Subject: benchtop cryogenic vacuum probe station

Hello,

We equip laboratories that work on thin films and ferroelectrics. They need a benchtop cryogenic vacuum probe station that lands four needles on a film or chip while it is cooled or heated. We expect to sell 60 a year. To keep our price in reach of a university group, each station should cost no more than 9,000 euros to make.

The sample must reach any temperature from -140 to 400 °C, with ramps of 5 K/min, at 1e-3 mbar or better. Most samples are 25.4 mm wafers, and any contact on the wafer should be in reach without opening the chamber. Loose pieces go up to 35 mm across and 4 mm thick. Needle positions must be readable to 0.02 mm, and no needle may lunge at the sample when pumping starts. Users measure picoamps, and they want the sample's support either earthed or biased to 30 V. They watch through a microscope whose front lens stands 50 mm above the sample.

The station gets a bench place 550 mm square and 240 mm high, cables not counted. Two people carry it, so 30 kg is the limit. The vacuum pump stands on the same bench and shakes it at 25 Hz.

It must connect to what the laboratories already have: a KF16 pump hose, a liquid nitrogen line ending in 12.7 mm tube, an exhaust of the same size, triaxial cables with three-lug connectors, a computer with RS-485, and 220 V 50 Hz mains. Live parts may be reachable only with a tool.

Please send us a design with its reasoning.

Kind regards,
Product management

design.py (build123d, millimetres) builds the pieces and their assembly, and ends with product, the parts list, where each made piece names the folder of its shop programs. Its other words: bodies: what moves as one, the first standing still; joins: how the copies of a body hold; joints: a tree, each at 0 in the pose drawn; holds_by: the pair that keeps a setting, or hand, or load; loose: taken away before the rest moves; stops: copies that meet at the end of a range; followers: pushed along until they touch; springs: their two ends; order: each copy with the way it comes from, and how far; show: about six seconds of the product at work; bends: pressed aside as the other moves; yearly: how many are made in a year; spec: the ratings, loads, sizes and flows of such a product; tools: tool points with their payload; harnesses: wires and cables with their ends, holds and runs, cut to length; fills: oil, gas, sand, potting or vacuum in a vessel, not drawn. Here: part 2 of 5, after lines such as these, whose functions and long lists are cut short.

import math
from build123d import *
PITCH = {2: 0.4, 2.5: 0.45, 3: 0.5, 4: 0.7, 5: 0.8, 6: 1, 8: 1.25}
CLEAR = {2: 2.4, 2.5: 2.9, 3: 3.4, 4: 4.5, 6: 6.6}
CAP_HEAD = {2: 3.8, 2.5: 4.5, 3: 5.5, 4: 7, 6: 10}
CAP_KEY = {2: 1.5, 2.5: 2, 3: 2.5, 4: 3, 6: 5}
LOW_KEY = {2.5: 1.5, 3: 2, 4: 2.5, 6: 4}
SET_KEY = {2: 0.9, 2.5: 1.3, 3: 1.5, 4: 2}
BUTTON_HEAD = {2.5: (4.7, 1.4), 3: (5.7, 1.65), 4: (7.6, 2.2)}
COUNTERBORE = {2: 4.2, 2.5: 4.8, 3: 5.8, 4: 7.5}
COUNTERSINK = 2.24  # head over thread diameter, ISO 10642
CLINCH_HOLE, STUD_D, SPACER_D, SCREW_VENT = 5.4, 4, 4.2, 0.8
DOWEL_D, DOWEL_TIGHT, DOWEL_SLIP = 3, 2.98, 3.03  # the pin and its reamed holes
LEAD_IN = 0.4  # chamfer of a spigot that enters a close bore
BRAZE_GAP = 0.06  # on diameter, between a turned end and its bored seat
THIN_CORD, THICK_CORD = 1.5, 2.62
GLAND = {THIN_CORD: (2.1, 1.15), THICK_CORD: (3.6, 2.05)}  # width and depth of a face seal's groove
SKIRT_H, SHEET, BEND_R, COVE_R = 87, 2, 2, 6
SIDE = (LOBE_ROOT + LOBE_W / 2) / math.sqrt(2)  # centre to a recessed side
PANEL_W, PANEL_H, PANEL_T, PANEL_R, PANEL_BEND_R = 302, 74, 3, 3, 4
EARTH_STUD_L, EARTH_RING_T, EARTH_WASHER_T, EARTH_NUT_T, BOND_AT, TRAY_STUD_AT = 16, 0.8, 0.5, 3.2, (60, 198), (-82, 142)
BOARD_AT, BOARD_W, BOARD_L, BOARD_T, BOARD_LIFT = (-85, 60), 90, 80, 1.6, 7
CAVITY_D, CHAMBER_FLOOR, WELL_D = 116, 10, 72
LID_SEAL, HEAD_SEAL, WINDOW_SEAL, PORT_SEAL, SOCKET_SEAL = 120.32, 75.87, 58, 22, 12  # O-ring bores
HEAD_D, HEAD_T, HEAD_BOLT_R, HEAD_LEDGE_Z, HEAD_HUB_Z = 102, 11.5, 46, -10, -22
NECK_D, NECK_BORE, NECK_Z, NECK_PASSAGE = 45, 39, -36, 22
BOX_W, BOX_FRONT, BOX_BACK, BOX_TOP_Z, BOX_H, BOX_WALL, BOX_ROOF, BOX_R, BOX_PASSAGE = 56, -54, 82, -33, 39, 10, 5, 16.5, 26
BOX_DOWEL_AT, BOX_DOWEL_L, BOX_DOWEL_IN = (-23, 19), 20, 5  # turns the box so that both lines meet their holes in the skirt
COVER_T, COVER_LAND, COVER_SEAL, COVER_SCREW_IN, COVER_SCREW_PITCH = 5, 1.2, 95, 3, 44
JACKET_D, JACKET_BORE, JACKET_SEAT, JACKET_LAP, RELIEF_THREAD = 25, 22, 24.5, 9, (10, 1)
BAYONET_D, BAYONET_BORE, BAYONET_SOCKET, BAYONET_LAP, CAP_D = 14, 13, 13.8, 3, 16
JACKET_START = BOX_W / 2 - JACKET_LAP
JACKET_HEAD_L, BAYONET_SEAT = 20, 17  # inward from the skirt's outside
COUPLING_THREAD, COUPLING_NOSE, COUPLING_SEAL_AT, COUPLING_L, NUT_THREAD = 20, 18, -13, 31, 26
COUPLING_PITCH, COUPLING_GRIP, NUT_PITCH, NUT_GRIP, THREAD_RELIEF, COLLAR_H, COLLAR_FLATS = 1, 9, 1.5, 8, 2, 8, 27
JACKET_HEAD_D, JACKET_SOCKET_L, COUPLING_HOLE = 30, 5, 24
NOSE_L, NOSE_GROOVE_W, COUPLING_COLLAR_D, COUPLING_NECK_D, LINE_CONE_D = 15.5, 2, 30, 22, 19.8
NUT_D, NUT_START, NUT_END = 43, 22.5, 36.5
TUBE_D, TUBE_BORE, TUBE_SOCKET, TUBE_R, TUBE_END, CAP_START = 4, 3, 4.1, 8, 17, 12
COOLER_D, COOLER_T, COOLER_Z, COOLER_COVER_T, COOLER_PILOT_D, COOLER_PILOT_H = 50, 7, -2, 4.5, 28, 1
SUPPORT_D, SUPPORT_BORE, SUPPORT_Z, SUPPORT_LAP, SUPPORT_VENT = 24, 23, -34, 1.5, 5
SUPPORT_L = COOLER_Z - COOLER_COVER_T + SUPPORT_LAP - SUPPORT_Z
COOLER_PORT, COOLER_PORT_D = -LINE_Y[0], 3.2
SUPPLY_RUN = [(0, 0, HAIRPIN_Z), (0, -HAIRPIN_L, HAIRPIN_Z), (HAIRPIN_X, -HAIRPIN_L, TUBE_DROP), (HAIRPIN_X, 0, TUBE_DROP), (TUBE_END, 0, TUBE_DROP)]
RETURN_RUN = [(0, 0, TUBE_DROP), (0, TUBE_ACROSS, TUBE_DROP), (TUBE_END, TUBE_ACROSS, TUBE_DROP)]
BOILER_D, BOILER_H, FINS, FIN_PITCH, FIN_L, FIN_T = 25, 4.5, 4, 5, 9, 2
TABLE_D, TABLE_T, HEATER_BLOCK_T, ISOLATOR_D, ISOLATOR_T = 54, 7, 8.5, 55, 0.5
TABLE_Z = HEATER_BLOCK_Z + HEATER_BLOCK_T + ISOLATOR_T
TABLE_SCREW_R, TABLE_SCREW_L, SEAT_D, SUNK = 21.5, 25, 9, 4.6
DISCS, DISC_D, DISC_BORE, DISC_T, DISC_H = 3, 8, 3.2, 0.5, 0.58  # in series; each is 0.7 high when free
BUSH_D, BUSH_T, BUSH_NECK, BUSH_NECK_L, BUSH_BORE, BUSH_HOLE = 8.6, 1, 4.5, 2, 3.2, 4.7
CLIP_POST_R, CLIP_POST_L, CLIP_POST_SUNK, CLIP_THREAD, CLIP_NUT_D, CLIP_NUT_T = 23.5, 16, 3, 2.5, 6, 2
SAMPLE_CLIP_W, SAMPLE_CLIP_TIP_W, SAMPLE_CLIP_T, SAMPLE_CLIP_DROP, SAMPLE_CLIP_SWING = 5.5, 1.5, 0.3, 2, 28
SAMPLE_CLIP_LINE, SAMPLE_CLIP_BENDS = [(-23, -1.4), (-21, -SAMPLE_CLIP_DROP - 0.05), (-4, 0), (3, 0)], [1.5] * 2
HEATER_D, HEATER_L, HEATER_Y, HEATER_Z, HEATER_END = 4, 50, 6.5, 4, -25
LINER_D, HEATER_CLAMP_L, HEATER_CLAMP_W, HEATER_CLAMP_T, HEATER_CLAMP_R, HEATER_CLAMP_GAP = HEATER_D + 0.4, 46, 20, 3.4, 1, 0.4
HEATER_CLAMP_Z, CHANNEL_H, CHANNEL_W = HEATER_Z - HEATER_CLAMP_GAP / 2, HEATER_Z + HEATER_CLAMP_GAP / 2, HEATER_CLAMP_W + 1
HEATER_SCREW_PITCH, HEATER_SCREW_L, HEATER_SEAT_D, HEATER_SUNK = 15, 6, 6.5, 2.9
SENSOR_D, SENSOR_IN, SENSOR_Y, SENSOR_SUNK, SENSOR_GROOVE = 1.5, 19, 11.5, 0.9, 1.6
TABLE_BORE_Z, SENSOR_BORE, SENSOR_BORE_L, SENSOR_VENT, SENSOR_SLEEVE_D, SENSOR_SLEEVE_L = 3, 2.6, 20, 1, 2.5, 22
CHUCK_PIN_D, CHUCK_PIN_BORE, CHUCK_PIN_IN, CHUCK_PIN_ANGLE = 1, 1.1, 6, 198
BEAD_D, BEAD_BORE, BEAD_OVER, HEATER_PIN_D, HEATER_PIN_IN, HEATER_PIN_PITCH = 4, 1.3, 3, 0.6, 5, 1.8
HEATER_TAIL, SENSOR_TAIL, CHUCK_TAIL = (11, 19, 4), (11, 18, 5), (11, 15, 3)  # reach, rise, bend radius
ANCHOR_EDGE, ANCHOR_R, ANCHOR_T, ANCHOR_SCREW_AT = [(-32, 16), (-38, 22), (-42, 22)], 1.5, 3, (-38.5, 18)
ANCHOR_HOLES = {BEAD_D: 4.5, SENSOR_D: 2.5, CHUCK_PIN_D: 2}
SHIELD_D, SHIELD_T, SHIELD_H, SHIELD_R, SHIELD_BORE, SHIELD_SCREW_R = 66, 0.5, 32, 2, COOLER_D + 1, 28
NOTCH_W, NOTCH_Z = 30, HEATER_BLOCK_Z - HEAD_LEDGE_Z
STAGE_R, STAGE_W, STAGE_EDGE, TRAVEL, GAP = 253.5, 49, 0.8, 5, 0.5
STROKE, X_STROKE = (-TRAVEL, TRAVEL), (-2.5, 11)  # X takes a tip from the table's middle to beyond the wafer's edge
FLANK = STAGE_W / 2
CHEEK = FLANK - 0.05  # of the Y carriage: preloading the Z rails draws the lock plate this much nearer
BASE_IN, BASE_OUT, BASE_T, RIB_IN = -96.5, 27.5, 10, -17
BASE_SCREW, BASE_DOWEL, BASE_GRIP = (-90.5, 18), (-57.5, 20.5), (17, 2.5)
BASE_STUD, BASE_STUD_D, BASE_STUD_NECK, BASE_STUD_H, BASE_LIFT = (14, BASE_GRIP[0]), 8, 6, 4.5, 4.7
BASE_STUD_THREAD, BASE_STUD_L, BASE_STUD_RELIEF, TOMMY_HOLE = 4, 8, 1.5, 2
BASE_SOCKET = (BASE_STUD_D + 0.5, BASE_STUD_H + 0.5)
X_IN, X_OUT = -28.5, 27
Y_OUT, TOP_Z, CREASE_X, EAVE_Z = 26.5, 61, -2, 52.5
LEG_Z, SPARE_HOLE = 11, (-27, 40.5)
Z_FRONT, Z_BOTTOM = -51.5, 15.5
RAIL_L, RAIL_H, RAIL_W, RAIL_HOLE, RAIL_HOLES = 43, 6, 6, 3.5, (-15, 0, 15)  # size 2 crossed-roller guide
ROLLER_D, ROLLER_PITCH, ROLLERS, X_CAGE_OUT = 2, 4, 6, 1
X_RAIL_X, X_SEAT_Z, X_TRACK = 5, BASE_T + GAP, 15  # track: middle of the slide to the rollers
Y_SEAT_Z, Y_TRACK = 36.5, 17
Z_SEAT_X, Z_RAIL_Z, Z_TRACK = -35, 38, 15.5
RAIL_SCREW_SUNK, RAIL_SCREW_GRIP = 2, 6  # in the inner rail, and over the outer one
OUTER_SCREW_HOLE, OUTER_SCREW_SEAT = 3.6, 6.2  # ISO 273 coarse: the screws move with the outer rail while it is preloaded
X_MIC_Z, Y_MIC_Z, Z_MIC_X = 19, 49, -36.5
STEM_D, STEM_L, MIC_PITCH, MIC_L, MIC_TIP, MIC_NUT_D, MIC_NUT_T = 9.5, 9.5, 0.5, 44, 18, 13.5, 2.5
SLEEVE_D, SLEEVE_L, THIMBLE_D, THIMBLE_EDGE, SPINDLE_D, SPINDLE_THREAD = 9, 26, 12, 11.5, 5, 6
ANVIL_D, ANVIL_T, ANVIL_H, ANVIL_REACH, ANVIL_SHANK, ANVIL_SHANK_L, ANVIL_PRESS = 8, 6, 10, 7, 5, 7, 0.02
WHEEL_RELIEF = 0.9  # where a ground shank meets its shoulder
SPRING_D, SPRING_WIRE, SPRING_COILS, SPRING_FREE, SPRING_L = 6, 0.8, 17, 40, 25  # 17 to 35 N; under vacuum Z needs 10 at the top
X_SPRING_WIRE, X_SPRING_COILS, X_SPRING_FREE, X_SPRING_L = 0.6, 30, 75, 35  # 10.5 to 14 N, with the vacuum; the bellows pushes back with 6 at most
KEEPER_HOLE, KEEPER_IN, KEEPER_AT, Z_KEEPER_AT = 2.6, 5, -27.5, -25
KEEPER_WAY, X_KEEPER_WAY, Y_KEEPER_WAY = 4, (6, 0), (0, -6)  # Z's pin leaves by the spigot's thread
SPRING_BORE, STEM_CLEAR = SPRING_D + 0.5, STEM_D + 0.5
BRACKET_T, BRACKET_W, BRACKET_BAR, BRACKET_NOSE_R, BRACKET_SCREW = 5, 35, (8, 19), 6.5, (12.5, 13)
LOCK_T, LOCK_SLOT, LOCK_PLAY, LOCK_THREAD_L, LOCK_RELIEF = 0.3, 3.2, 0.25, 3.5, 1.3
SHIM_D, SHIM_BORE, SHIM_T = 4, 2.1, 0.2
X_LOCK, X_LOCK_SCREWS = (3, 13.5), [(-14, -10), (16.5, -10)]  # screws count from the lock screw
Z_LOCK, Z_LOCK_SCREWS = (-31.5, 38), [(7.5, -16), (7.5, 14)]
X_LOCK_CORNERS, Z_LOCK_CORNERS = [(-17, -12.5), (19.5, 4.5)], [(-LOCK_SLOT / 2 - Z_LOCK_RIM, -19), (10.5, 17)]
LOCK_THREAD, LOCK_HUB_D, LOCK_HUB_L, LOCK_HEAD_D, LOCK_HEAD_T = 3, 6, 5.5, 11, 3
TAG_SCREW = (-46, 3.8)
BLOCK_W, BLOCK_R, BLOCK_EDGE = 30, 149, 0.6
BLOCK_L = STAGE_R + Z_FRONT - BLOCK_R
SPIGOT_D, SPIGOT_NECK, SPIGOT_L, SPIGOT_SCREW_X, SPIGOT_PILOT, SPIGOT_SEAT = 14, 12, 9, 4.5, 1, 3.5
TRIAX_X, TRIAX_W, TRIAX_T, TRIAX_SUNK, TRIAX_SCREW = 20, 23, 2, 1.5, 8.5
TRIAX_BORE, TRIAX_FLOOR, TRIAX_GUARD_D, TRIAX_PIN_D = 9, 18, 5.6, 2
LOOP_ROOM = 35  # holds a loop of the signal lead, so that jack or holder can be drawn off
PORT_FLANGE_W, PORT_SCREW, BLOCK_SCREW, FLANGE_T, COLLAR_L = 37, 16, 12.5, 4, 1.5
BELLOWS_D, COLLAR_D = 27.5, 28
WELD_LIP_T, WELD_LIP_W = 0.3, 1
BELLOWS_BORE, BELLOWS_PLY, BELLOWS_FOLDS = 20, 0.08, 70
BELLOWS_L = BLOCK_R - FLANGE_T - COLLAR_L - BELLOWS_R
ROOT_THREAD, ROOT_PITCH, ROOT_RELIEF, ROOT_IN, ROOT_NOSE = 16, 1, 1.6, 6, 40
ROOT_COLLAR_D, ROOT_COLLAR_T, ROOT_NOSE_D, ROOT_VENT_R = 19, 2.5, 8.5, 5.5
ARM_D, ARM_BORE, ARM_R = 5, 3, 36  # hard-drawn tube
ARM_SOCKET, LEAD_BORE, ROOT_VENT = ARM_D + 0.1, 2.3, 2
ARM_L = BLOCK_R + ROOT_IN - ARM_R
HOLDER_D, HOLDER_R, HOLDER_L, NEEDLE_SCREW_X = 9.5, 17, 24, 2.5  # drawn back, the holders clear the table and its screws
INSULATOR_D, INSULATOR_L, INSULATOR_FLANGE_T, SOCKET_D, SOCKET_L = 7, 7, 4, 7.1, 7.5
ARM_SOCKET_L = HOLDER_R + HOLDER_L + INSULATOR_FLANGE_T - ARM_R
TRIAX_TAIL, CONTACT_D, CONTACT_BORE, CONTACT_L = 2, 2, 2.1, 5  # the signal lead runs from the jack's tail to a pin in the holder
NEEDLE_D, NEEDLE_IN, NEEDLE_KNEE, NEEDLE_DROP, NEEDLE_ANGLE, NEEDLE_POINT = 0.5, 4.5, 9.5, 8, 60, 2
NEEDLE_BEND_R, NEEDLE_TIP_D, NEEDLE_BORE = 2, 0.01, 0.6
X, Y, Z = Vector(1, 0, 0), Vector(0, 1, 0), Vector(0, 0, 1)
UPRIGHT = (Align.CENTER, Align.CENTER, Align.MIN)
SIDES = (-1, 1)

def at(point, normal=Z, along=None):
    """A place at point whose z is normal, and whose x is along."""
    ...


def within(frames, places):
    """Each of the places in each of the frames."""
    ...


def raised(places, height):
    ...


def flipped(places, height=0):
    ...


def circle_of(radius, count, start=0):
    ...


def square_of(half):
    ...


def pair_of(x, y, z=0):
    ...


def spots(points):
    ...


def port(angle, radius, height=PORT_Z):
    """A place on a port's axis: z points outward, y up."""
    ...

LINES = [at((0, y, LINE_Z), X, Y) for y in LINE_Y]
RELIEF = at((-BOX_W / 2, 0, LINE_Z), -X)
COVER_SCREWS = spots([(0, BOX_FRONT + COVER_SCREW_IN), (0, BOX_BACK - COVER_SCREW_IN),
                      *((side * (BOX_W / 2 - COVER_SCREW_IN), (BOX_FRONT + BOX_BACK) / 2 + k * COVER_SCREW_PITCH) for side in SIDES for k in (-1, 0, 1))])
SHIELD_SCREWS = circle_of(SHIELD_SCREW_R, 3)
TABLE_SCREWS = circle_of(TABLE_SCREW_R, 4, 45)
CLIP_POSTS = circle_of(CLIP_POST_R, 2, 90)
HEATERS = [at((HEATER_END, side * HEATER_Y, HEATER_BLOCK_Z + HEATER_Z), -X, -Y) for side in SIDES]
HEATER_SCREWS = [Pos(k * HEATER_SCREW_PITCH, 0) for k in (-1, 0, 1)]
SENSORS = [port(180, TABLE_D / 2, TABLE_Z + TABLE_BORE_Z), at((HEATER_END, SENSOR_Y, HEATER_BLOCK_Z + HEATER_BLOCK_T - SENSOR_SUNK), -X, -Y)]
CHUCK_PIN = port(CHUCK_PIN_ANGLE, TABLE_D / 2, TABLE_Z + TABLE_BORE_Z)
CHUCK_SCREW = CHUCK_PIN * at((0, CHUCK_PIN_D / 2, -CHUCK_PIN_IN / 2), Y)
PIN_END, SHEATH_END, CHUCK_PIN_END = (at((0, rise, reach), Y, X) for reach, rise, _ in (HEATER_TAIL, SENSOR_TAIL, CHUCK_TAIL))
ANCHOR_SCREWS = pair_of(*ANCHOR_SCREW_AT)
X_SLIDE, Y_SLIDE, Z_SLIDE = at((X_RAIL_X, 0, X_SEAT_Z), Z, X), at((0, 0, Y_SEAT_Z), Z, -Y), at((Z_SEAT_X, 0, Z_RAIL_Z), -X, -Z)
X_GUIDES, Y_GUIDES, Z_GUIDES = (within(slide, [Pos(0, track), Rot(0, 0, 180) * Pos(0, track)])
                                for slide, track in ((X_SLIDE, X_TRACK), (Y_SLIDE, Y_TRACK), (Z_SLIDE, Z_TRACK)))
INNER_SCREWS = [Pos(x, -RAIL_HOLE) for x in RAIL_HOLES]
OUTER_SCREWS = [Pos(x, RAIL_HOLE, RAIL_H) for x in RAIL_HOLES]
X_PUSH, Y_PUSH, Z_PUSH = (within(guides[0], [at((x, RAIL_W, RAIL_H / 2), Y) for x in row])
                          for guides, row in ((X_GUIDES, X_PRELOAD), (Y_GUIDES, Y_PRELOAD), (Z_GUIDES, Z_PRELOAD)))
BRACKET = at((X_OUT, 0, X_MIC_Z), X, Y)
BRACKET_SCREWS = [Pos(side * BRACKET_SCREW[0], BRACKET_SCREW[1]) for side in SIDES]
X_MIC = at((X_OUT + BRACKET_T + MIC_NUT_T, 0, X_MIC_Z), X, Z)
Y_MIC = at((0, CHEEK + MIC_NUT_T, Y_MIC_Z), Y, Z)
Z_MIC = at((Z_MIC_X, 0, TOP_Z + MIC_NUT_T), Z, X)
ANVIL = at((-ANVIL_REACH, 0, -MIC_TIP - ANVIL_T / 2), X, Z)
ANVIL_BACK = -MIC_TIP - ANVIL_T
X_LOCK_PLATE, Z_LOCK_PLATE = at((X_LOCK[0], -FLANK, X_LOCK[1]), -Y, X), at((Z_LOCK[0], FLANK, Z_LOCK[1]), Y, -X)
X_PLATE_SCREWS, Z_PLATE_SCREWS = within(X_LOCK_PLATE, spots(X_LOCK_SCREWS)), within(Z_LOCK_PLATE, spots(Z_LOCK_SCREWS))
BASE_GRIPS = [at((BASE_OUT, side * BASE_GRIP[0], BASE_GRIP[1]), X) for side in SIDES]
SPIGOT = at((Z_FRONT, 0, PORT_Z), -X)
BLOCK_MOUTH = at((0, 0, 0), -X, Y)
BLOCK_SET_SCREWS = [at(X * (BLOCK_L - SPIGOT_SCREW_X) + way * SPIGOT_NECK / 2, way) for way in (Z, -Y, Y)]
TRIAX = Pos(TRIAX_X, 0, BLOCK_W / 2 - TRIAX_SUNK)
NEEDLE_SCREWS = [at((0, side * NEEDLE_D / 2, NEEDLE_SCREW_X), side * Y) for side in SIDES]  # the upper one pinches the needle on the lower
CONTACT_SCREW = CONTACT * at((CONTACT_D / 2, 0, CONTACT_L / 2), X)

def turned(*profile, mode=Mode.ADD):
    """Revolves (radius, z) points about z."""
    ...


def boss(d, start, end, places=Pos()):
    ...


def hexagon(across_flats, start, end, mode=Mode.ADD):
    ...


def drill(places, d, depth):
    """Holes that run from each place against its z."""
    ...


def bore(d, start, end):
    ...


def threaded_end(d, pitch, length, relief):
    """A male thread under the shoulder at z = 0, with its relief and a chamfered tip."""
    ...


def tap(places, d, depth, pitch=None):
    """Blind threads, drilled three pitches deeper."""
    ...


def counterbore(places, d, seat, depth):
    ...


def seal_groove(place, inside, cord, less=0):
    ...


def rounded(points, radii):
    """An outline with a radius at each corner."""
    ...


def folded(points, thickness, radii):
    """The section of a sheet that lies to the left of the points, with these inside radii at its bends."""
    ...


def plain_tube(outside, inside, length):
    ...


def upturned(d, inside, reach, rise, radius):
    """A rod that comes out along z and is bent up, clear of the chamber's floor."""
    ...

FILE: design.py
# ---------------------------------------------------------------- cold head
HEAD_PILOT, HEAD_RECESS, HEAD_NECK = WELL_D / 2 - 0.05, SHIELD_D / 2 + 0.5, (NECK_D - BRAZE_GAP) / 2  # radii
HEAD_PROFILE = [(NECK_PASSAGE / 2, NECK_Z), (HEAD_NECK - LEAD_IN, NECK_Z), (HEAD_NECK, NECK_Z + LEAD_IN), (HEAD_NECK, HEAD_HUB_Z), (WELL_D / 2, HEAD_HUB_Z),
                (WELL_D / 2, -HEAD_T), (HEAD_D / 2, -HEAD_T), (HEAD_D / 2, 0), (HEAD_PILOT, 0), (HEAD_PILOT, 1.5), (HEAD_PILOT - 0.5, 2),
                (HEAD_RECESS, 2), (HEAD_RECESS, HEAD_LEDGE_Z), (NECK_BORE / 2, HEAD_LEDGE_Z), (NECK_BORE / 2, SUPPORT_Z + SUPPORT_LAP),
                (SUPPORT_D / 2, SUPPORT_Z + SUPPORT_LAP), (SUPPORT_D / 2, SUPPORT_Z), (NECK_PASSAGE / 2, SUPPORT_Z)]


def make_head_flange():
    with BuildPart() as flange:
        turned(*HEAD_PROFILE)
        seal_groove(Pos(), HEAD_SEAL, THICK_CORD)
        drill(circle_of(HEAD_BOLT_R, 4, 45), CLEAR[4], HEAD_T)
        tap(raised(SHIELD_SCREWS, HEAD_LEDGE_Z), 2.5, 4.5)
        drill(flipped(Pos(*BOX_DOWEL_AT), HEAD_HUB_Z), DOWEL_SLIP, BOX_DOWEL_IN)
    return flange.part


def make_support_tube():
    with BuildPart() as tube:
        add(plain_tube(SUPPORT_D - BRAZE_GAP, SUPPORT_BORE, SUPPORT_L))
        drill([port(angle, SUPPORT_D / 2, SUPPORT_L / 2) for angle in (45, 135)], SUPPORT_VENT, SUPPORT_D)  # box and jackets are pumped through these
    return tube.part


def box_outline(less):
    with BuildSketch() as outline:
        with Locations((0, (BOX_FRONT + BOX_BACK) / 2)):
            RectangleRounded(BOX_W - 2 * less, BOX_BACK - BOX_FRONT - 2 * less, BOX_R - less)
    return outline.sketch


def make_transfer_box():
    """Carries the vacuum from the neck to both jackets; its top is z = 0."""
    lift, rim, (width, depth) = Pos(0, 0, -BOX_TOP_Z), Pos(0, 0, -BOX_H), GLAND[THIN_CORD]
    mouths = within(lift, raised(LINES, BOX_W / 2))
    groove = box_outline(BOX_WALL - COVER_LAND - width) - box_outline(BOX_WALL - COVER_LAND)
    with BuildPart() as box:
        extrude(box_outline(0), -BOX_H)
        extrude(rim * box_outline(BOX_WALL), BOX_H - BOX_ROOF, mode=Mode.SUBTRACT)
        extrude(rim * groove, depth, mode=Mode.SUBTRACT)
        tap(flipped(COVER_SCREWS, -BOX_H), 3, 6)
        bore(NECK_D, NECK_Z - BOX_TOP_Z, 0)
        bore(BOX_PASSAGE, -BOX_ROOF, 0)
        drill(Pos(*BOX_DOWEL_AT), DOWEL_TIGHT, BOX_DOWEL_IN)
        drill(mouths, JACKET_SEAT, JACKET_LAP)  # these seats hold the lines square in the furnace
        drill(mouths, JACKET_BORE, BOX_WALL)
        drill(lift * RELIEF, RELIEF_THREAD[0], BOX_WALL)  # M10 x 1
    return box.part


def make_box_cover():
    """Goes on after the leak test, and comes off again for a repair of the nitrogen joints."""
    with BuildPart() as cover:
        extrude(box_outline(0), -COVER_T)
        drill(COVER_SCREWS, CLEAR[3], COVER_T)
    return cover.part


def make_box_seal():
    path = box_outline(BOX_WALL - COVER_LAND - THIN_CORD / 2).wire()
    with BuildPart() as ring:
        with BuildSketch(Plane(path @ 0, z_dir=path % 0)):
            Circle(THIN_CORD / 2)
        sweep(path=path)
    return ring.part


def sized_tube(outside, inside, length, seat, lap):
    """A tube whose ends are turned for their brazed seats."""
    with BuildPart() as tube:
        boss(seat - BRAZE_GAP, 0, length)
        boss(outside, lap + 1, length - lap - 1)
        bore(inside, 0, length)
    return tube.part


def make_jacket():
    return sized_tube(JACKET_D, JACKET_BORE, SIDE - JACKET_HEAD_L - JACKET_START, JACKET_SEAT, JACKET_LAP)


def make_bayonet():
    """Takes the 12.7 leg of the transfer line; the thin wall keeps the coupling warm."""
    return sized_tube(BAYONET_D, BAYONET_BORE, SIDE - BAYONET_SEAT - JACKET_START, BAYONET_SOCKET, BAYONET_LAP)


def make_bayonet_cap():
    shoulder = JACKET_START - CAP_START
    with BuildPart() as cap:
        boss(CAP_D, 0, shoulder + BAYONET_LAP)
        bore(BAYONET_SOCKET, shoulder, shoulder + BAYONET_LAP)
        bore(TUBE_SOCKET, 0, TUBE_END - CAP_START)
        bore(TUBE_BORE, 0, shoulder)
    return cap.part


def make_jacket_head():
    """Closes the jacket round the bayonet; z = 0 is the skirt's outside."""
    end, seat, nose = -JACKET_HEAD_L - JACKET_SOCKET_L, -COUPLING_GRIP - THREAD_RELIEF, COUPLING_NOSE / 2
    with BuildPart() as head:
        boss(JACKET_HEAD_D, end, -SHEET)
        bore(COUPLING_THREAD, -COUPLING_GRIP, -SHEET)  # M20 x 1
        bore(COUPLING_THREAD + 0.4, seat, -COUPLING_GRIP)  # thread relief
        turned((0, seat), (nose + 0.5, seat), (nose, seat - 1), (nose, 1 - BAYONET_SEAT), (0, 1 - BAYONET_SEAT), mode=Mode.SUBTRACT)  # with a lead-in for the O-ring
        bore(BAYONET_BORE, end, 0)
        bore(BAYONET_SOCKET, end, -BAYONET_SEAT)
        bore(JACKET_SEAT, end, -JACKET_HEAD_L)
    return head.part


def make_coupling_body():
    """Quick coupling for 12.7 tube; it clamps the skirt against the jacket head."""
    with BuildPart() as body:
        boss(COUPLING_NOSE - 0.1, -NOSE_L, 0)
        chamfer(body.edges().sort_by(Axis.Z)[0], LEAD_IN)
        with BuildSketch(Plane.XZ):
            with Locations((COUPLING_NOSE / 2, COUPLING_SEAL_AT)):
                Rectangle(2 * GLAND[THIN_CORD][1], NOSE_GROOVE_W)  # O-ring groove
        revolve(axis=Axis.Z, mode=Mode.SUBTRACT)
        threaded_end(COUPLING_THREAD, COUPLING_PITCH, COUPLING_GRIP - 0.5, THREAD_RELIEF)  # M20 x 1
        boss(COUPLING_COLLAR_D, 0, COLLAR_H)
        boss(COUPLING_NECK_D, COLLAR_H, COUPLING_L)
        boss(NUT_THREAD, COUPLING_L - NUT_GRIP, COUPLING_L)  # M26 x 1.5
        chamfer(body.edges().sort_by(Axis.Z)[-1], 1)
        bore(BAYONET_BORE, -NOSE_L, COUPLING_L)
        with GridLocations(COLLAR_FLATS + 5, 0, 2, 1):
            Box(5, 20, COLLAR_H, align=UPRIGHT, mode=Mode.SUBTRACT)  # spanner flats
    return body.part


def make_coupling_nut():
    """PTFE, so that a bare hand can turn it while the line is cold."""
    length, floor = NUT_END - NUT_START, COUPLING_L - NUT_START
    with BuildPart() as nut:
        boss(NUT_D, 0, length)
        chamfer(nut.edges().filter_by(GeomType.CIRCLE), 0.8)
        bore(NUT_THREAD, 0, floor)  # M26 x 1.5
        bore(NUT_THREAD + 0.4, floor - THREAD_RELIEF, floor)  # thread relief
        with Locations((0, 0, floor)):
            Cone(LINE_CONE_D / 2, 0, LINE_CONE_D / 2, align=UPRIGHT, mode=Mode.SUBTRACT)  # wedges the O-ring onto the line and the body's face: 20% squeeze
        bore(BAYONET_BORE, 0, length)
    return nut.part


def bent_tube(*points):
    with BuildPart() as tube:
        with BuildLine() as path:
            FilletPolyline((0, 0, 0), *points, radius=TUBE_R)
        with BuildSketch():
            Circle(TUBE_D / 2)
            Circle(TUBE_BORE / 2, mode=Mode.SUBTRACT)
        sweep(path=path.line)
    return tube.part


def make_supply_tube():
    return bent_tube(*SUPPLY_RUN)


def make_return_tube():
    return bent_tube(*RETURN_RUN)


def make_cooling_block():
    with BuildPart() as block:
        boss(COOLER_D, 0, COOLER_T)
        bore(COOLER_PILOT_D, 0, COOLER_PILOT_H)
        with BuildSketch():
            Circle(BOILER_D / 2)  # the nitrogen boils between four fins
            with GridLocations(FIN_PITCH, 0, FINS, 1):
                SlotOverall(FIN_L, FIN_T, rotation=90, mode=Mode.SUBTRACT)
        extrude(amount=BOILER_H, mode=Mode.SUBTRACT)
        drill(raised(TABLE_SCREWS, COOLER_T), CLEAR[3], COOLER_T)
    return block.part


def make_cooling_cover():
    """Stainless, so that its threads hold at 450 C."""
    with BuildPart() as cover:
        boss(COOLER_D, -COOLER_COVER_T, 0)
        boss(COOLER_PILOT_D - BRAZE_GAP, 0, COOLER_PILOT_H)
        bore(SUPPORT_D, -COOLER_COVER_T, SUPPORT_LAP - COOLER_COVER_T)
        drill(pair_of(0, COOLER_PORT), TUBE_SOCKET, COOLER_COVER_T)
        drill(pair_of(0, COOLER_PORT, COOLER_PILOT_H), COOLER_PORT_D, COOLER_PILOT_H)
        drill(TABLE_SCREWS, 3, COOLER_COVER_T)  # M3
    return cover.part


# ---------------------------------------------------------------- thermal stage
def make_radiation_shield():
    with BuildPart() as shield:
        revolve(Plane.XZ * folded([(SHIELD_BORE / 2, 0), (SHIELD_D / 2, 0), (SHIELD_D / 2, SHIELD_H)], SHIELD_T, [SHIELD_R]), Axis.Z)
        drill(raised(SHIELD_SCREWS, SHIELD_T), CLEAR[2.5], SHIELD_T)
        with Locations((-SHIELD_D / 2, 0, NOTCH_Z)):
            Box(12, NOTCH_W, SHIELD_H, align=UPRIGHT, mode=Mode.SUBTRACT)  # heater and sensor leads
    return shield.part


def make_heater_block():
    """No gap conducts in vacuum: the heaters are clamped into their grooves, and the cut-out's sensor is cemented into its own."""
    with BuildPart() as block:
        boss(TABLE_D, 0, HEATER_BLOCK_T)
        with BuildSketch(Plane.YZ):
            Rectangle(CHANNEL_W, 2 * CHANNEL_H)
            with Locations(*[(side * HEATER_Y, HEATER_Z) for side in SIDES]):
                Circle(LINER_D / 2)
            with Locations((SENSOR_Y, HEATER_BLOCK_T)):
                SlotCenterToCenter(2 * SENSOR_SUNK, SENSOR_GROOVE, rotation=90)
        extrude(amount=TABLE_D, both=True, mode=Mode.SUBTRACT)
        drill(raised(HEATER_SCREWS, HEATER_BLOCK_T), HEATER_SEAT_D, HEATER_SUNK)
        drill(raised(HEATER_SCREWS + TABLE_SCREWS, HEATER_BLOCK_T), CLEAR[3], HEATER_BLOCK_T)
    return block.part


def make_heater_clamp():
    """Stainless, so that its threads hold at 450 C; with its screws slack, a heater slides out."""
    with BuildPart() as bar:
        with BuildSketch():
            RectangleRounded(HEATER_CLAMP_L, HEATER_CLAMP_W, HEATER_CLAMP_R)
        extrude(amount=-HEATER_CLAMP_T)
        with BuildSketch(Plane.YZ):
            with Locations(*[(side * HEATER_Y, HEATER_Z - HEATER_CLAMP_Z) for side in SIDES]):
                Circle(LINER_D / 2)
        extrude(amount=HEATER_CLAMP_L, both=True, mode=Mode.SUBTRACT)
        drill(HEATER_SCREWS, 3, HEATER_CLAMP_T)  # M3
    return bar.part


def make_table_isolator():
    """Passes heat but no current, so that table and clips can be biased or earthed through the chuck jack."""
    with BuildPart() as plate:
        boss(ISOLATOR_D, 0, ISOLATOR_T)
        drill(raised(TABLE_SCREWS, ISOLATOR_T), CLEAR[4], ISOLATOR_T)
    return plate.part


def make_sample_table():
    sensor, pin, screw = within(Pos(0, 0, -TABLE_Z), [SENSORS[0], CHUCK_PIN, CHUCK_SCREW])
    cover = TABLE_T - TABLE_BORE_Z
    with BuildPart() as table:
        boss(TABLE_D, 0, TABLE_T)
        drill(raised(TABLE_SCREWS, TABLE_T), SEAT_D, SUNK)
        drill(raised(TABLE_SCREWS, TABLE_T), BUSH_HOLE, TABLE_T)
        drill(flipped(CLIP_POSTS), COUNTERBORE[CLIP_THREAD], CLIP_POST_SUNK)
        drill(flipped(CLIP_POSTS), CLIP_THREAD, TABLE_T)  # M2.5
        drill(sensor, SENSOR_BORE, SENSOR_BORE_L)
        drill(sensor * at((0, cover, SENSOR_VENT - SENSOR_BORE_L), Y), SENSOR_VENT, cover)
        drill(pin, CHUCK_PIN_BORE, CHUCK_PIN_IN)
        drill(raised(screw, cover), 2, 2 * TABLE_T)  # M2, right through
    return table.part


def make_chuck_pin():
    """Stainless wire: it carries the table's bias, and little of its heat."""
    return upturned(CHUCK_PIN_D, CHUCK_PIN_IN, *CHUCK_TAIL)


def make_lead_anchor():
    tails = {BEAD_D: within(HEATERS, PIN_END), SENSOR_D: within(SENSORS, SHEATH_END), CHUCK_PIN_D: [CHUCK_PIN * CHUCK_PIN_END]}
    outline = ANCHOR_EDGE + [(x, -y) for x, y in ANCHOR_EDGE[::-1]]
    with BuildPart() as plate:
        extrude(rounded(outline, [ANCHOR_R] * len(outline)), ANCHOR_T)
        for d, ends in tails.items():
            drill([Pos(end.position.X, end.position.Y, ANCHOR_T) for end in ends], ANCHOR_HOLES[d], ANCHOR_T)
        drill(raised(ANCHOR_SCREWS, ANCHOR_T), CLEAR[2.5], ANCHOR_T)
    return plate.part


def make_sample_clip():
    tip, _, root, heel = (x for x, _ in SAMPLE_CLIP_LINE)
    edge = [(heel, SAMPLE_CLIP_W / 2), (root, SAMPLE_CLIP_W / 2), (tip - SAMPLE_CLIP_T, SAMPLE_CLIP_TIP_W / 2)]
    with BuildPart() as clip:
        extrude(Plane.XZ * folded(SAMPLE_CLIP_LINE, SAMPLE_CLIP_T, SAMPLE_CLIP_BENDS), SAMPLE_CLIP_W / 2, both=True)
        with BuildSketch() as taper:
            Polygon(*edge, *((x, -y) for x, y in edge[::-1]), align=None)
        extrude(taper.sketch, 2 * SAMPLE_CLIP_DROP, both=True, mode=Mode.INTERSECT)
        drill(Pos(0, 0, SAMPLE_CLIP_T), CLEAR[CLIP_THREAD], SAMPLE_CLIP_T)
    return clip.part


def make_sample_clip_nut():
    with BuildPart() as nut:
        boss(CLIP_NUT_D, 0, CLIP_NUT_T)  # knurled
        bore(CLIP_THREAD, 0, CLIP_NUT_T)  # M2.5
    return nut.part


# ---------------------------------------------------------------- XYZ stage
def mirrored(half):
    """A whole section from its half at positive u."""
    return half + [(-u, v) for u, v in half[::-1]]


def inner_way(slide, track, rib, start, end):
    """Adds the seats of the two inner rails and the rib between them."""
    with BuildSketch(Plane(slide * at((start, 0, 0), X, Y))) as section:
        Polygon(*mirrored([(track, -GAP), (track, 0), (track - RAIL_W, 0), (track - RAIL_W, rib)]), align=None)
    extrude(section.sketch, end - start)


def outer_way(slide, track, rib, guides, preload, wall):
    """Cuts the channel that carries the two outer rails, with their screw holes and preload threads."""
    inside = track - RAIL_W + (GAP if rib > RAIL_H else -GAP)
    with BuildSketch(Plane(slide * at((0, 0, 0), X, Y))) as section:
        Polygon(*mirrored([(track + RAIL_W, 0), (track + RAIL_W, RAIL_H), (track, RAIL_H), (track, RAIL_H + GAP), (inside, RAIL_H + GAP),
                           (inside, rib + GAP)]), align=None)
        with Locations((track + RAIL_W, RAIL_H / 2)):
            Rectangle(0.2, RAIL_H)  # play behind the rail that the set screws push
    extrude(section.sketch, 35, both=True, mode=Mode.SUBTRACT)
    screws = raised(within(guides, OUTER_SCREWS), 30)
    drill(screws, OUTER_SCREW_SEAT, 30 - RAIL_SCREW_GRIP)
    drill(screws, OUTER_SCREW_HOLE, 30)
    drill(raised(preload, wall), 2.5, wall)  # M2.5

def anvil_slot(mic, stroke):
    low, high = stroke
    with BuildSketch(Plane(mic * ANVIL)) as slot:
        with Locations((-(low + high) / 2, 0)):
            RectangleRounded(ANVIL_T + high - low, ANVIL_D + 1.5, 2.1)
    return slot.sketch


def spindle_room(mic, keeper, stroke=STROKE, spring=SPRING_L):
    """The bore for spindle and spring, the slot whose ends stop the anvil, and the hole for the keeper pin."""
    drill(mic, SPRING_BORE, spring - ANVIL_BACK)
    extrude(anvil_slot(mic, stroke), ANVIL_H + 1, mode=Mode.SUBTRACT)
    drill(mic * at((ANVIL_H + 1 - ANVIL_REACH, 0, keeper), -X), KEEPER_HOLE, KEEPER_IN)


X_RIB = X_MIC_Z - ANVIL_REACH - X_SEAT_Z
Y_RIB = Y_MIC_Z - ANVIL_REACH - Y_SEAT_Z
Z_RIB = Z_SEAT_X - Z_MIC_X + ANVIL_REACH - GAP
LEG_IN, LEG_OUT = Z_SEAT_X + GAP, X_IN - GAP
Y_ROOF = [(Y_OUT, Y_SEAT_Z), (Y_OUT, EAVE_Z), (CREASE_X, TOP_Z), (LEG_IN, TOP_Z)]
Y_PROFILE = [(LEG_IN, LEG_Z), (LEG_OUT, LEG_Z), (LEG_OUT, Y_SEAT_Z), *Y_ROOF]


def make_stage_base():
    with BuildPart() as base:
        with Locations(((BASE_IN + BASE_OUT) / 2, 0)):
            Box(BASE_OUT - BASE_IN, STAGE_W, BASE_T, align=UPRIGHT)
        chamfer(base.edges().filter_by(Axis.Z), STAGE_EDGE)
        inner_way(X_SLIDE, X_TRACK, X_RIB, RIB_IN - X_RAIL_X, BASE_OUT - X_RAIL_X)
        tap(within(X_GUIDES, INNER_SCREWS), 2, 5)
        drill(X_MIC * ANVIL, ANVIL_SHANK, X_SEAT_Z + X_RIB)  # reamed
        drill(pair_of(*BASE_SCREW, BASE_T), CLEAR[3], BASE_T)
        drill(pair_of(*BASE_DOWEL, BASE_T), DOWEL_SLIP, BASE_T)
        drill(flipped(pair_of(*BASE_STUD)), *BASE_SOCKET)
        drill(BASE_GRIPS, 2.5, BASE_OUT - BASE_STUD[0])  # M2.5
        drill(flipped(spots([X_KEEPER_WAY, Y_KEEPER_WAY])), KEEPER_WAY, X_SEAT_Z + X_RIB)
        tap(X_PLATE_SCREWS, 2, 3.6)
    return base.part


def make_base_stud():
    neck, head = BASE_STUD_NECK / 2, BASE_STUD_D / 2
    rim = BASE_STUD_H - 0.55
    with BuildPart() as stud:
        turned((0, 0), (neck, 0), (neck, rim - head + neck), (head, rim), (head, BASE_STUD_H), (0, BASE_STUD_H))
        threaded_end(BASE_STUD_THREAD, PITCH[BASE_STUD_THREAD], BASE_STUD_L, BASE_STUD_RELIEF)
        drill(at((0, neck, neck / 2), Y), TOMMY_HOLE, BASE_STUD_NECK)
    return stud.part


def make_x_carriage():
    with BuildPart() as carriage:
        with Locations(((X_IN + X_OUT) / 2, 0, X_SEAT_Z)):
            Box(X_OUT - X_IN, STAGE_W, Y_SEAT_Z - GAP - X_SEAT_Z, align=UPRIGHT)
        chamfer(carriage.edges().filter_by(Axis.Z).group_by(Axis.X)[-1], STAGE_EDGE)
        inner_way(Y_SLIDE, Y_TRACK, Y_RIB, -FLANK, FLANK)
        outer_way(X_SLIDE, X_TRACK, X_RIB, X_GUIDES, X_PUSH, FLANK - X_TRACK - RAIL_W)
        tap(within(Y_GUIDES, INNER_SCREWS), 2, 5)
        drill(Y_MIC * ANVIL, ANVIL_SHANK, 10)  # reamed
        spindle_room(X_MIC, KEEPER_AT, X_STROKE, X_SPRING_L)
        drill(Pos(*Y_KEEPER_WAY, Y_SEAT_Z + Y_RIB), KEEPER_WAY, Y_SEAT_Z + Y_RIB)
        drill(X_MIC, STEM_CLEAR, STEM_L + 1)
        tap(within(BRACKET, BRACKET_SCREWS), 3, 7)
        drill(X_LOCK_PLATE, 3, FLANK - X_TRACK - RAIL_W)  # M3
    return carriage.part


def make_y_carriage():
    """Roof and upright leg in one: it runs on the X carriage and carries the Z rails."""
    rail_screws = within(Z_GUIDES, INNER_SCREWS)
    with BuildPart() as carriage:
        with BuildSketch(Plane.XZ):
            Polygon(*Y_PROFILE, align=None)
        extrude(amount=CHEEK, both=True)
        chamfer([edge for edge in carriage.edges().filter_by(Plane.XZ) if edge.center().Z > Y_SEAT_Z + GAP], STAGE_EDGE)
        inner_way(Z_SLIDE, Z_TRACK, Z_RIB, Z_RAIL_Z - TOP_Z, Z_RAIL_Z - LEG_Z)
        outer_way(Y_SLIDE, Y_TRACK, Y_RIB, Y_GUIDES, Y_PUSH, Y_OUT - Y_TRACK - RAIL_W)
        tap(rail_screws, 2, 5)
        drill([place for place in rail_screws if place.position.Z < Y_SEAT_Z], 2, LEG_OUT - Z_SEAT_X)  # M2, through the leg
        for mic, keeper in ((Y_MIC, KEEPER_AT), (Z_MIC, Z_KEEPER_AT)):
            spindle_room(mic, keeper)
            tap(mic, STEM_D, STEM_L + 1, MIC_PITCH)
        tap(Z_LOCK_PLATE, 3, 4.5)
        tap([at((SPARE_HOLE[0], side * CHEEK, SPARE_HOLE[1]), side * Y) for side in SIDES], 2.5, 4)  # for a cable clip
    return carriage.part


def make_z_carriage():
    with BuildPart() as carriage:
        with Locations(((Z_FRONT + Z_SEAT_X) / 2, 0, Z_BOTTOM)):
            Box(Z_SEAT_X - Z_FRONT, STAGE_W, TOP_Z - Z_BOTTOM, align=UPRIGHT)
        chamfer(carriage.edges().filter_by(Axis.X).group_by(Axis.Z)[-1], STAGE_EDGE)
        chamfer(carriage.faces().sort_by(Axis.X)[0].edges(), STAGE_EDGE)
        outer_way(Z_SLIDE, Z_TRACK, Z_RIB, Z_GUIDES, Z_PUSH, FLANK - Z_TRACK - RAIL_W)
        drill(Z_MIC * ANVIL, ANVIL_SHANK, 10)  # reamed
        drill(SPIGOT, SPIGOT_D, SPIGOT_PILOT)
        drill(SPIGOT, 4, 10)  # M4
        drill(Z_PLATE_SCREWS, 2, FLANK - Z_TRACK - RAIL_W)  # M2
        tap(pair_of(*TAG_SCREW, TOP_Z), 2, 4.7)
    return carriage.part


def make_anvil(stock=0):
    """With stock: as it is before shank and flats are ground."""
    shank, neck, head = (ANVIL_SHANK + ANVIL_PRESS) / 2 + stock, ANVIL_SHANK / 2 - 0.3, ANVIL_D / 2
    with BuildPart() as anvil:
        turned((0, -ANVIL_SHANK_L), (neck, -ANVIL_SHANK_L), (shank, 2.5 * (shank - neck) - ANVIL_SHANK_L), (shank, -WHEEL_RELIEF), (neck, -WHEEL_RELIEF), (neck, 0),
               (head, 0), (head, ANVIL_H - 0.5), (head - 0.5, ANVIL_H), (0, ANVIL_H))
        with GridLocations(ANVIL_T + 2 * stock + 2, 0, 2, 1):
            Box(2, ANVIL_D, ANVIL_H, align=UPRIGHT, mode=Mode.SUBTRACT)  # ground flats for spindle and spring
    return anvil.part


def make_return_spring():
    return plain_tube(SPRING_D, SPRING_D - 2 * SPRING_WIRE, SPRING_L)


def make_x_return_spring():
    return plain_tube(SPRING_D, SPRING_D - 2 * X_SPRING_WIRE, X_SPRING_L)


def make_micrometer_bracket():
    low, high = BRACKET_BAR
    with BuildPart() as bracket:
        extrude(rounded(mirrored([(BRACKET_NOSE_R + 1, -BRACKET_NOSE_R), (BRACKET_NOSE_R + 1, low), (BRACKET_W / 2, low), (BRACKET_W / 2, high)]),
                        [5, 2.5, 1.5, 3, 3, 1.5, 2.5, 5]), BRACKET_T)
        bore(STEM_D, 0, BRACKET_T)  # M9.5 x 0.5
        drill(raised(BRACKET_SCREWS, BRACKET_T), CLEAR[3], BRACKET_T)
    return bracket.part


def lock_plate(low, high, screws, stroke, along):
    with BuildPart() as plate:
        with BuildSketch():
            with Locations(low):
                RectangleRounded(high[0] - low[0], high[1] - low[1], 1.5, align=(Align.MIN, Align.MIN))
            SlotCenterPoint(along * sum(stroke) / 2, along * (stroke[1] + 0.5), LOCK_SLOT, mode=Mode.SUBTRACT)
        extrude(amount=LOCK_T)
        drill(raised(spots(screws), LOCK_T), CLEAR[2], LOCK_T)
    return plate.part


def make_x_lock_plate():
    return lock_plate(*X_LOCK_CORNERS, X_LOCK_SCREWS, X_STROKE, X)


def make_z_lock_plate():
    return lock_plate(*Z_LOCK_CORNERS, Z_LOCK_SCREWS, STROKE, Y)


def make_lock_screw():
    with BuildPart() as screw:
        boss(LOCK_HEAD_D, LOCK_HUB_L, LOCK_HUB_L + LOCK_HEAD_T)  # knurled
        chamfer(screw.edges().filter_by(GeomType.CIRCLE), 0.3)
        boss(LOCK_HUB_D, 0, LOCK_HUB_L)
        threaded_end(LOCK_THREAD, PITCH[LOCK_THREAD], LOCK_THREAD_L, LOCK_RELIEF)
    return screw.part


# ---------------------------------------------------------------- probe arm
def make_arm_block():
    with BuildPart() as block:
        Box(BLOCK_L, BLOCK_W, BLOCK_W, align=(Align.MIN, Align.CENTER, Align.CENTER))
        chamfer(block.edges().filter_by(Axis.X), BLOCK_EDGE)
        drill(BLOCK_MOUTH, ROOT_THREAD - ROOT_PITCH, LOOP_ROOM)  # under vacuum
        drill(BLOCK_MOUTH, ROOT_THREAD, ROOT_IN + 2)  # M16 x 1
        tap(within(BLOCK_MOUTH, square_of(BLOCK_SCREW)), 2.5, 5)
        with BuildSketch(Plane(TRIAX)):
            RectangleRounded(TRIAX_W + 0.6, TRIAX_W + 0.6, 2.1)
        extrude(amount=TRIAX_SUNK, mode=Mode.SUBTRACT)
        drill(TRIAX, TRIAX_BORE, BLOCK_W / 2 - TRIAX_SUNK)
        seal_groove(TRIAX, SOCKET_SEAL, THIN_CORD)
        tap(within(TRIAX, square_of(TRIAX_SCREW)), 2, 4.7)
        drill(at((BLOCK_L, 0, 0), X), SPIGOT_D, SPIGOT_L + 1)
        drill(raised(BLOCK_SET_SCREWS, (BLOCK_W - SPIGOT_NECK) / 2), 4, (BLOCK_W - SPIGOT_NECK) / 2)  # M4
    return block.part


def make_block_spigot():
    """The set screws stand behind its collar and take the pull of the vacuum."""
    outside, neck = SPIGOT_D / 2 - 0.015, SPIGOT_NECK / 2
    with BuildPart() as spigot:
        turned((0, -SPIGOT_PILOT), (outside, -SPIGOT_PILOT), (outside, SPIGOT_SCREW_X - 2.7), (neck, SPIGOT_SCREW_X - 2.7), (neck, SPIGOT_SCREW_X + 1.6),
               (outside, SPIGOT_SCREW_X + 2.6), (outside, SPIGOT_L - 0.5), (outside - 0.5, SPIGOT_L), (0, SPIGOT_L))
        counterbore(Pos(0, 0, SPIGOT_L), 4, SPIGOT_L - SPIGOT_SEAT, SPIGOT_L + SPIGOT_PILOT)
    return spigot.part


def bellows_flange(width, screw):
    """The seal face is z = 0; the last diaphragm of the bellows is edge welded to the collar's thin lip."""
    with BuildPart() as flange:
        with BuildSketch():
            RectangleRounded(width, width, 2)
        extrude(amount=FLANGE_T)
        boss(COLLAR_D - 2 * WELD_LIP_W, FLANGE_T, FLANGE_T + COLLAR_L)
        boss(COLLAR_D, FLANGE_T + COLLAR_L - WELD_LIP_T, FLANGE_T + COLLAR_L)
        bore(BELLOWS_BORE, 0, FLANGE_T + COLLAR_L)
        seal_groove(at((0, 0, 0), -Z), PORT_SEAL, THIN_CORD)
        drill(raised(square_of(screw), FLANGE_T), CLEAR[2.5], FLANGE_T)
    return flange.part


def make_port_flange():
    return bellows_flange(PORT_FLANGE_W, PORT_SCREW)


def make_block_flange():
    return bellows_flange(BLOCK_W, BLOCK_SCREW)


def make_bellows():
    return plain_tube(BELLOWS_D, BELLOWS_BORE, BELLOWS_L)


def make_arm_root():
    with BuildPart() as root:
        boss(ROOT_NOSE_D, 0, ROOT_NOSE)
        chamfer(root.edges().sort_by(Axis.Z)[-1], 0.7)
        boss(ROOT_COLLAR_D, 0, ROOT_COLLAR_T)
        threaded_end(ROOT_THREAD, ROOT_PITCH, ROOT_IN, ROOT_RELIEF)  # M16 x 1
        bore(ARM_SOCKET, -ROOT_IN, ROOT_NOSE)
        drill(pair_of(0, ROOT_VENT_R, ROOT_COLLAR_T), ROOT_VENT, ROOT_IN + ROOT_COLLAR_T)  # pump the block out and take a pin spanner
    return root.part


def make_arm():
    return plain_tube(ARM_D, ARM_BORE, ARM_L)


def make_probe_insulator():
    with BuildPart() as insulator:
        boss(HOLDER_D, 0, INSULATOR_FLANGE_T)
        boss(INSULATOR_D, -INSULATOR_L, 0)
        chamfer(insulator.edges().sort_by(Axis.Z)[0], LEAD_IN)
        bore(ARM_SOCKET, INSULATOR_FLANGE_T - ARM_SOCKET_L, INSULATOR_FLANGE_T)
        bore(LEAD_BORE, -INSULATOR_L, 0)  # signal lead
    return insulator.part


def make_probe_holder():
    with BuildPart() as holder:
        boss(HOLDER_D, 0, HOLDER_L)
        chamfer(holder.edges().sort_by(Axis.Z)[0], 0.6)
        bore(NEEDLE_BORE, 0, NEEDLE_IN)
        bore(SOCKET_D, HOLDER_L - SOCKET_L, HOLDER_L)
        bore(CONTACT_BORE, NEEDLE_IN, HOLDER_L)  # takes the needle's tail and the signal lead's pin
        drill(raised(CONTACT_SCREW, 5), 2, 11)  # M2, right through, which vents the pin's hole
        drill(raised(NEEDLE_SCREWS[1], 5), 2, 11)  # M2
    return holder.part


NEEDLE_LEG = NEEDLE_DROP / math.sin(math.radians(NEEDLE_ANGLE))
NEEDLE_TIP = Pos(-NEEDLE_KNEE, 0, 0) * Rot(0, -90 - NEEDLE_ANGLE, 0) * Pos(0, 0, NEEDLE_LEG)


def make_needle():
    """Its origin is the holder's nose; it points along -x and down."""
    taper = NEEDLE_TIP * Pos(0, 0, -NEEDLE_POINT)
    with BuildPart() as needle:
        with BuildLine() as path:
            FilletPolyline((NEEDLE_IN, 0, 0), (-NEEDLE_KNEE, 0, 0), taper.position, radius=NEEDLE_BEND_R)
        with BuildSketch(Plane.YZ.offset(NEEDLE_IN)):
            Circle(NEEDLE_D / 2)
        sweep(path=path.line)
        with Locations(taper):
            Cone(NEEDLE_D / 2, NEEDLE_TIP_D / 2, NEEDLE_POINT, align=UPRIGHT)  # etched point
    return needle.part


# ---------------------------------------------------------------- standard parts
def screw_tip(d, length):
    lead = min(0.12 * d, 0.6)
    return [(0, -length), (d / 2 - lead, -length), (d / 2, lead - length)]


def make_cap_screw(d, length, vent=0):
    head = CAP_HEAD[d] / 2
    with BuildPart() as screw:
        turned(*screw_tip(d, length), (d / 2, 0), (head, 0), (head, 0.9 * d), (0.9 * head, d), (0, d))
        hexagon(CAP_KEY[d], 0.45 * d, d, Mode.SUBTRACT)
        if vent:
            bore(vent, -length, d)
    return screw.part


def make_button_screw(d, length, vent=0):
    head, height = BUTTON_HEAD[d][0] / 2, BUTTON_HEAD[d][1]
    with BuildPart() as screw:
        with BuildSketch(Plane.XZ):
            with BuildLine():
                Polyline((0.45 * head, height), (0, height), *screw_tip(d, length), (d / 2, 0), (head, 0), (head, 0.15 * height))
                RadiusArc((0.45 * head, height), (head, 0.15 * height), 1.3 * head)
            make_face()
        revolve(axis=Axis.Z)
        hexagon(LOW_KEY[d], 0.4 * height, height, Mode.SUBTRACT)
        if vent:
            bore(vent, -length, height)
    return screw.part


def make_countersunk_screw(d, length):
    head = COUNTERSINK * d / 2
    with BuildPart() as screw:
        turned(*screw_tip(d, length), (d / 2, d / 2 - head), (head, 0), (0, 0))
        hexagon(LOW_KEY[d], -0.44 * d, 0, Mode.SUBTRACT)
    return screw.part


def make_set_screw(d, length):
    with BuildPart() as screw:
        turned(*screw_tip(d, length), (d / 2, 0), (0, 0))
        hexagon(SET_KEY[d], -0.39 * length, 0, Mode.SUBTRACT)
    return screw.part


def make_nut(d, across_flats, height):
    with BuildPart() as nut:
        hexagon(across_flats, 0, height)
        bore(d, 0, height)
    return nut.part


def make_clinch_nut():
    with BuildPart() as nut:
        boss(7.9, 0, 2)
        boss(CLINCH_HOLE, -0.9, 0)
        bore(4, -0.9, 2)
    return nut.part


def make_pin(d, length):
    with BuildPart() as pin:
        boss(d, 0, length)
        chamfer(pin.edges().filter_by(GeomType.CIRCLE), 0.3)
    return pin.part


def make_clinch_stud(length):
    with BuildPart() as stud:
        boss(STUD_D, 0, length)
        chamfer(stud.edges().sort_by(Axis.Z)[-1], 0.45)
    return stud.part


def make_toothed_washer():
    with BuildPart() as washer:
        with BuildSketch():
            Circle(4)
            Circle(2.15, mode=Mode.SUBTRACT)
            with PolarLocations(4, 11):
                Rectangle(2, 0.6, mode=Mode.SUBTRACT)
        extrude(amount=EARTH_WASHER_T)
    return washer.part


def make_disc_spring(d, thickness, height):
    with BuildPart() as disc:
        turned((d / 2, 0), (d / 2, thickness), (DISC_BORE / 2, height), (DISC_BORE / 2, height - thickness))
    return disc.part


def make_table_bush():
    with BuildPart() as bush:
        boss(BUSH_D, 0, BUSH_T)
        boss(BUSH_NECK, -BUSH_NECK_L, 0)
        bore(BUSH_BORE, -BUSH_NECK_L, BUSH_T)
    return bush.part


def make_o_ring(inside, cord):
    with BuildPart() as ring:
        Torus((inside + cord) / 2, cord / 2)
    return ring.part


def make_lock_plate_shim():
    return plain_tube(SHIM_D, SHIM_BORE, SHIM_T)


def make_board_spacer():
    return plain_tube(SPACER_D, 3, PANEL_T + BOARD_LIFT)


# ---------------------------------------------------------------- bought units
def guide_rail(side):
    """A rail along x with its vee toward y = 0, and the heads of the screws that stop the cage."""
    apex = ROLLER_D / math.sqrt(2) + 0.02
    with BuildSketch(Plane.YZ) as section:
        Polygon(*[(side * y, RAIL_H / 2 + z) for y, z in ((RAIL_W, -RAIL_H / 2), (GAP, -RAIL_H / 2), (GAP, GAP - apex), (apex, 0), (GAP, apex - GAP),
                                                          (GAP, RAIL_H / 2), (RAIL_W, RAIL_H / 2))], align=None)
    extrude(section.sketch, RAIL_L / 2, both=True)
    heads = [at((end * RAIL_L / 2, side * 2.2, RAIL_H / 2), end * X, Z) for end in SIDES]
    boss(3, 0, 1, heads)
    with Locations(*raised(heads, 1)):
        Box(4, 0.5, 1, mode=Mode.SUBTRACT)  # screw slots


def make_inner_rail():
    with BuildPart() as rail:
        guide_rail(-1)
        counterbore(raised(INNER_SCREWS, RAIL_H), 2, RAIL_SCREW_SUNK, RAIL_H)
    return rail.part


def make_outer_rail():
    with BuildPart() as rail:
        guide_rail(1)
        drill(OUTER_SCREWS, 3, RAIL_H)
    return rail.part


def make_roller_cage():
    with BuildPart() as cage:
        with Locations((0, 0, RAIL_H / 2)):
            Box(ROLLERS * ROLLER_PITCH + 2, 0.4, RAIL_H - 1)
        boss(ROLLER_D, -0.9, 0.9, [at(((k - (ROLLERS - 1) / 2) * ROLLER_PITCH, 0, RAIL_H / 2), Y + Z * (-1) ** k, X) for k in range(ROLLERS)])
    return cage.part


def make_micrometer_sleeve():
    with BuildPart() as sleeve:
        boss(STEM_D, -STEM_L, 0)
        boss(SLEEVE_D, 0, SLEEVE_L)
        bore(SPINDLE_D + 0.04, -STEM_L, 0)
        bore(SPINDLE_THREAD + 0.3, -4, 16)
        bore(SPINDLE_THREAD, 16, SLEEVE_L)
        with Locations(*[(SLEEVE_D / 2, 0, THIMBLE_EDGE + k) for k in range(-X_STROKE[1], TRAVEL + 1)]):
            Box(0.3, 3, 0.15, mode=Mode.SUBTRACT)  # millimetre ticks
    return sleeve.part
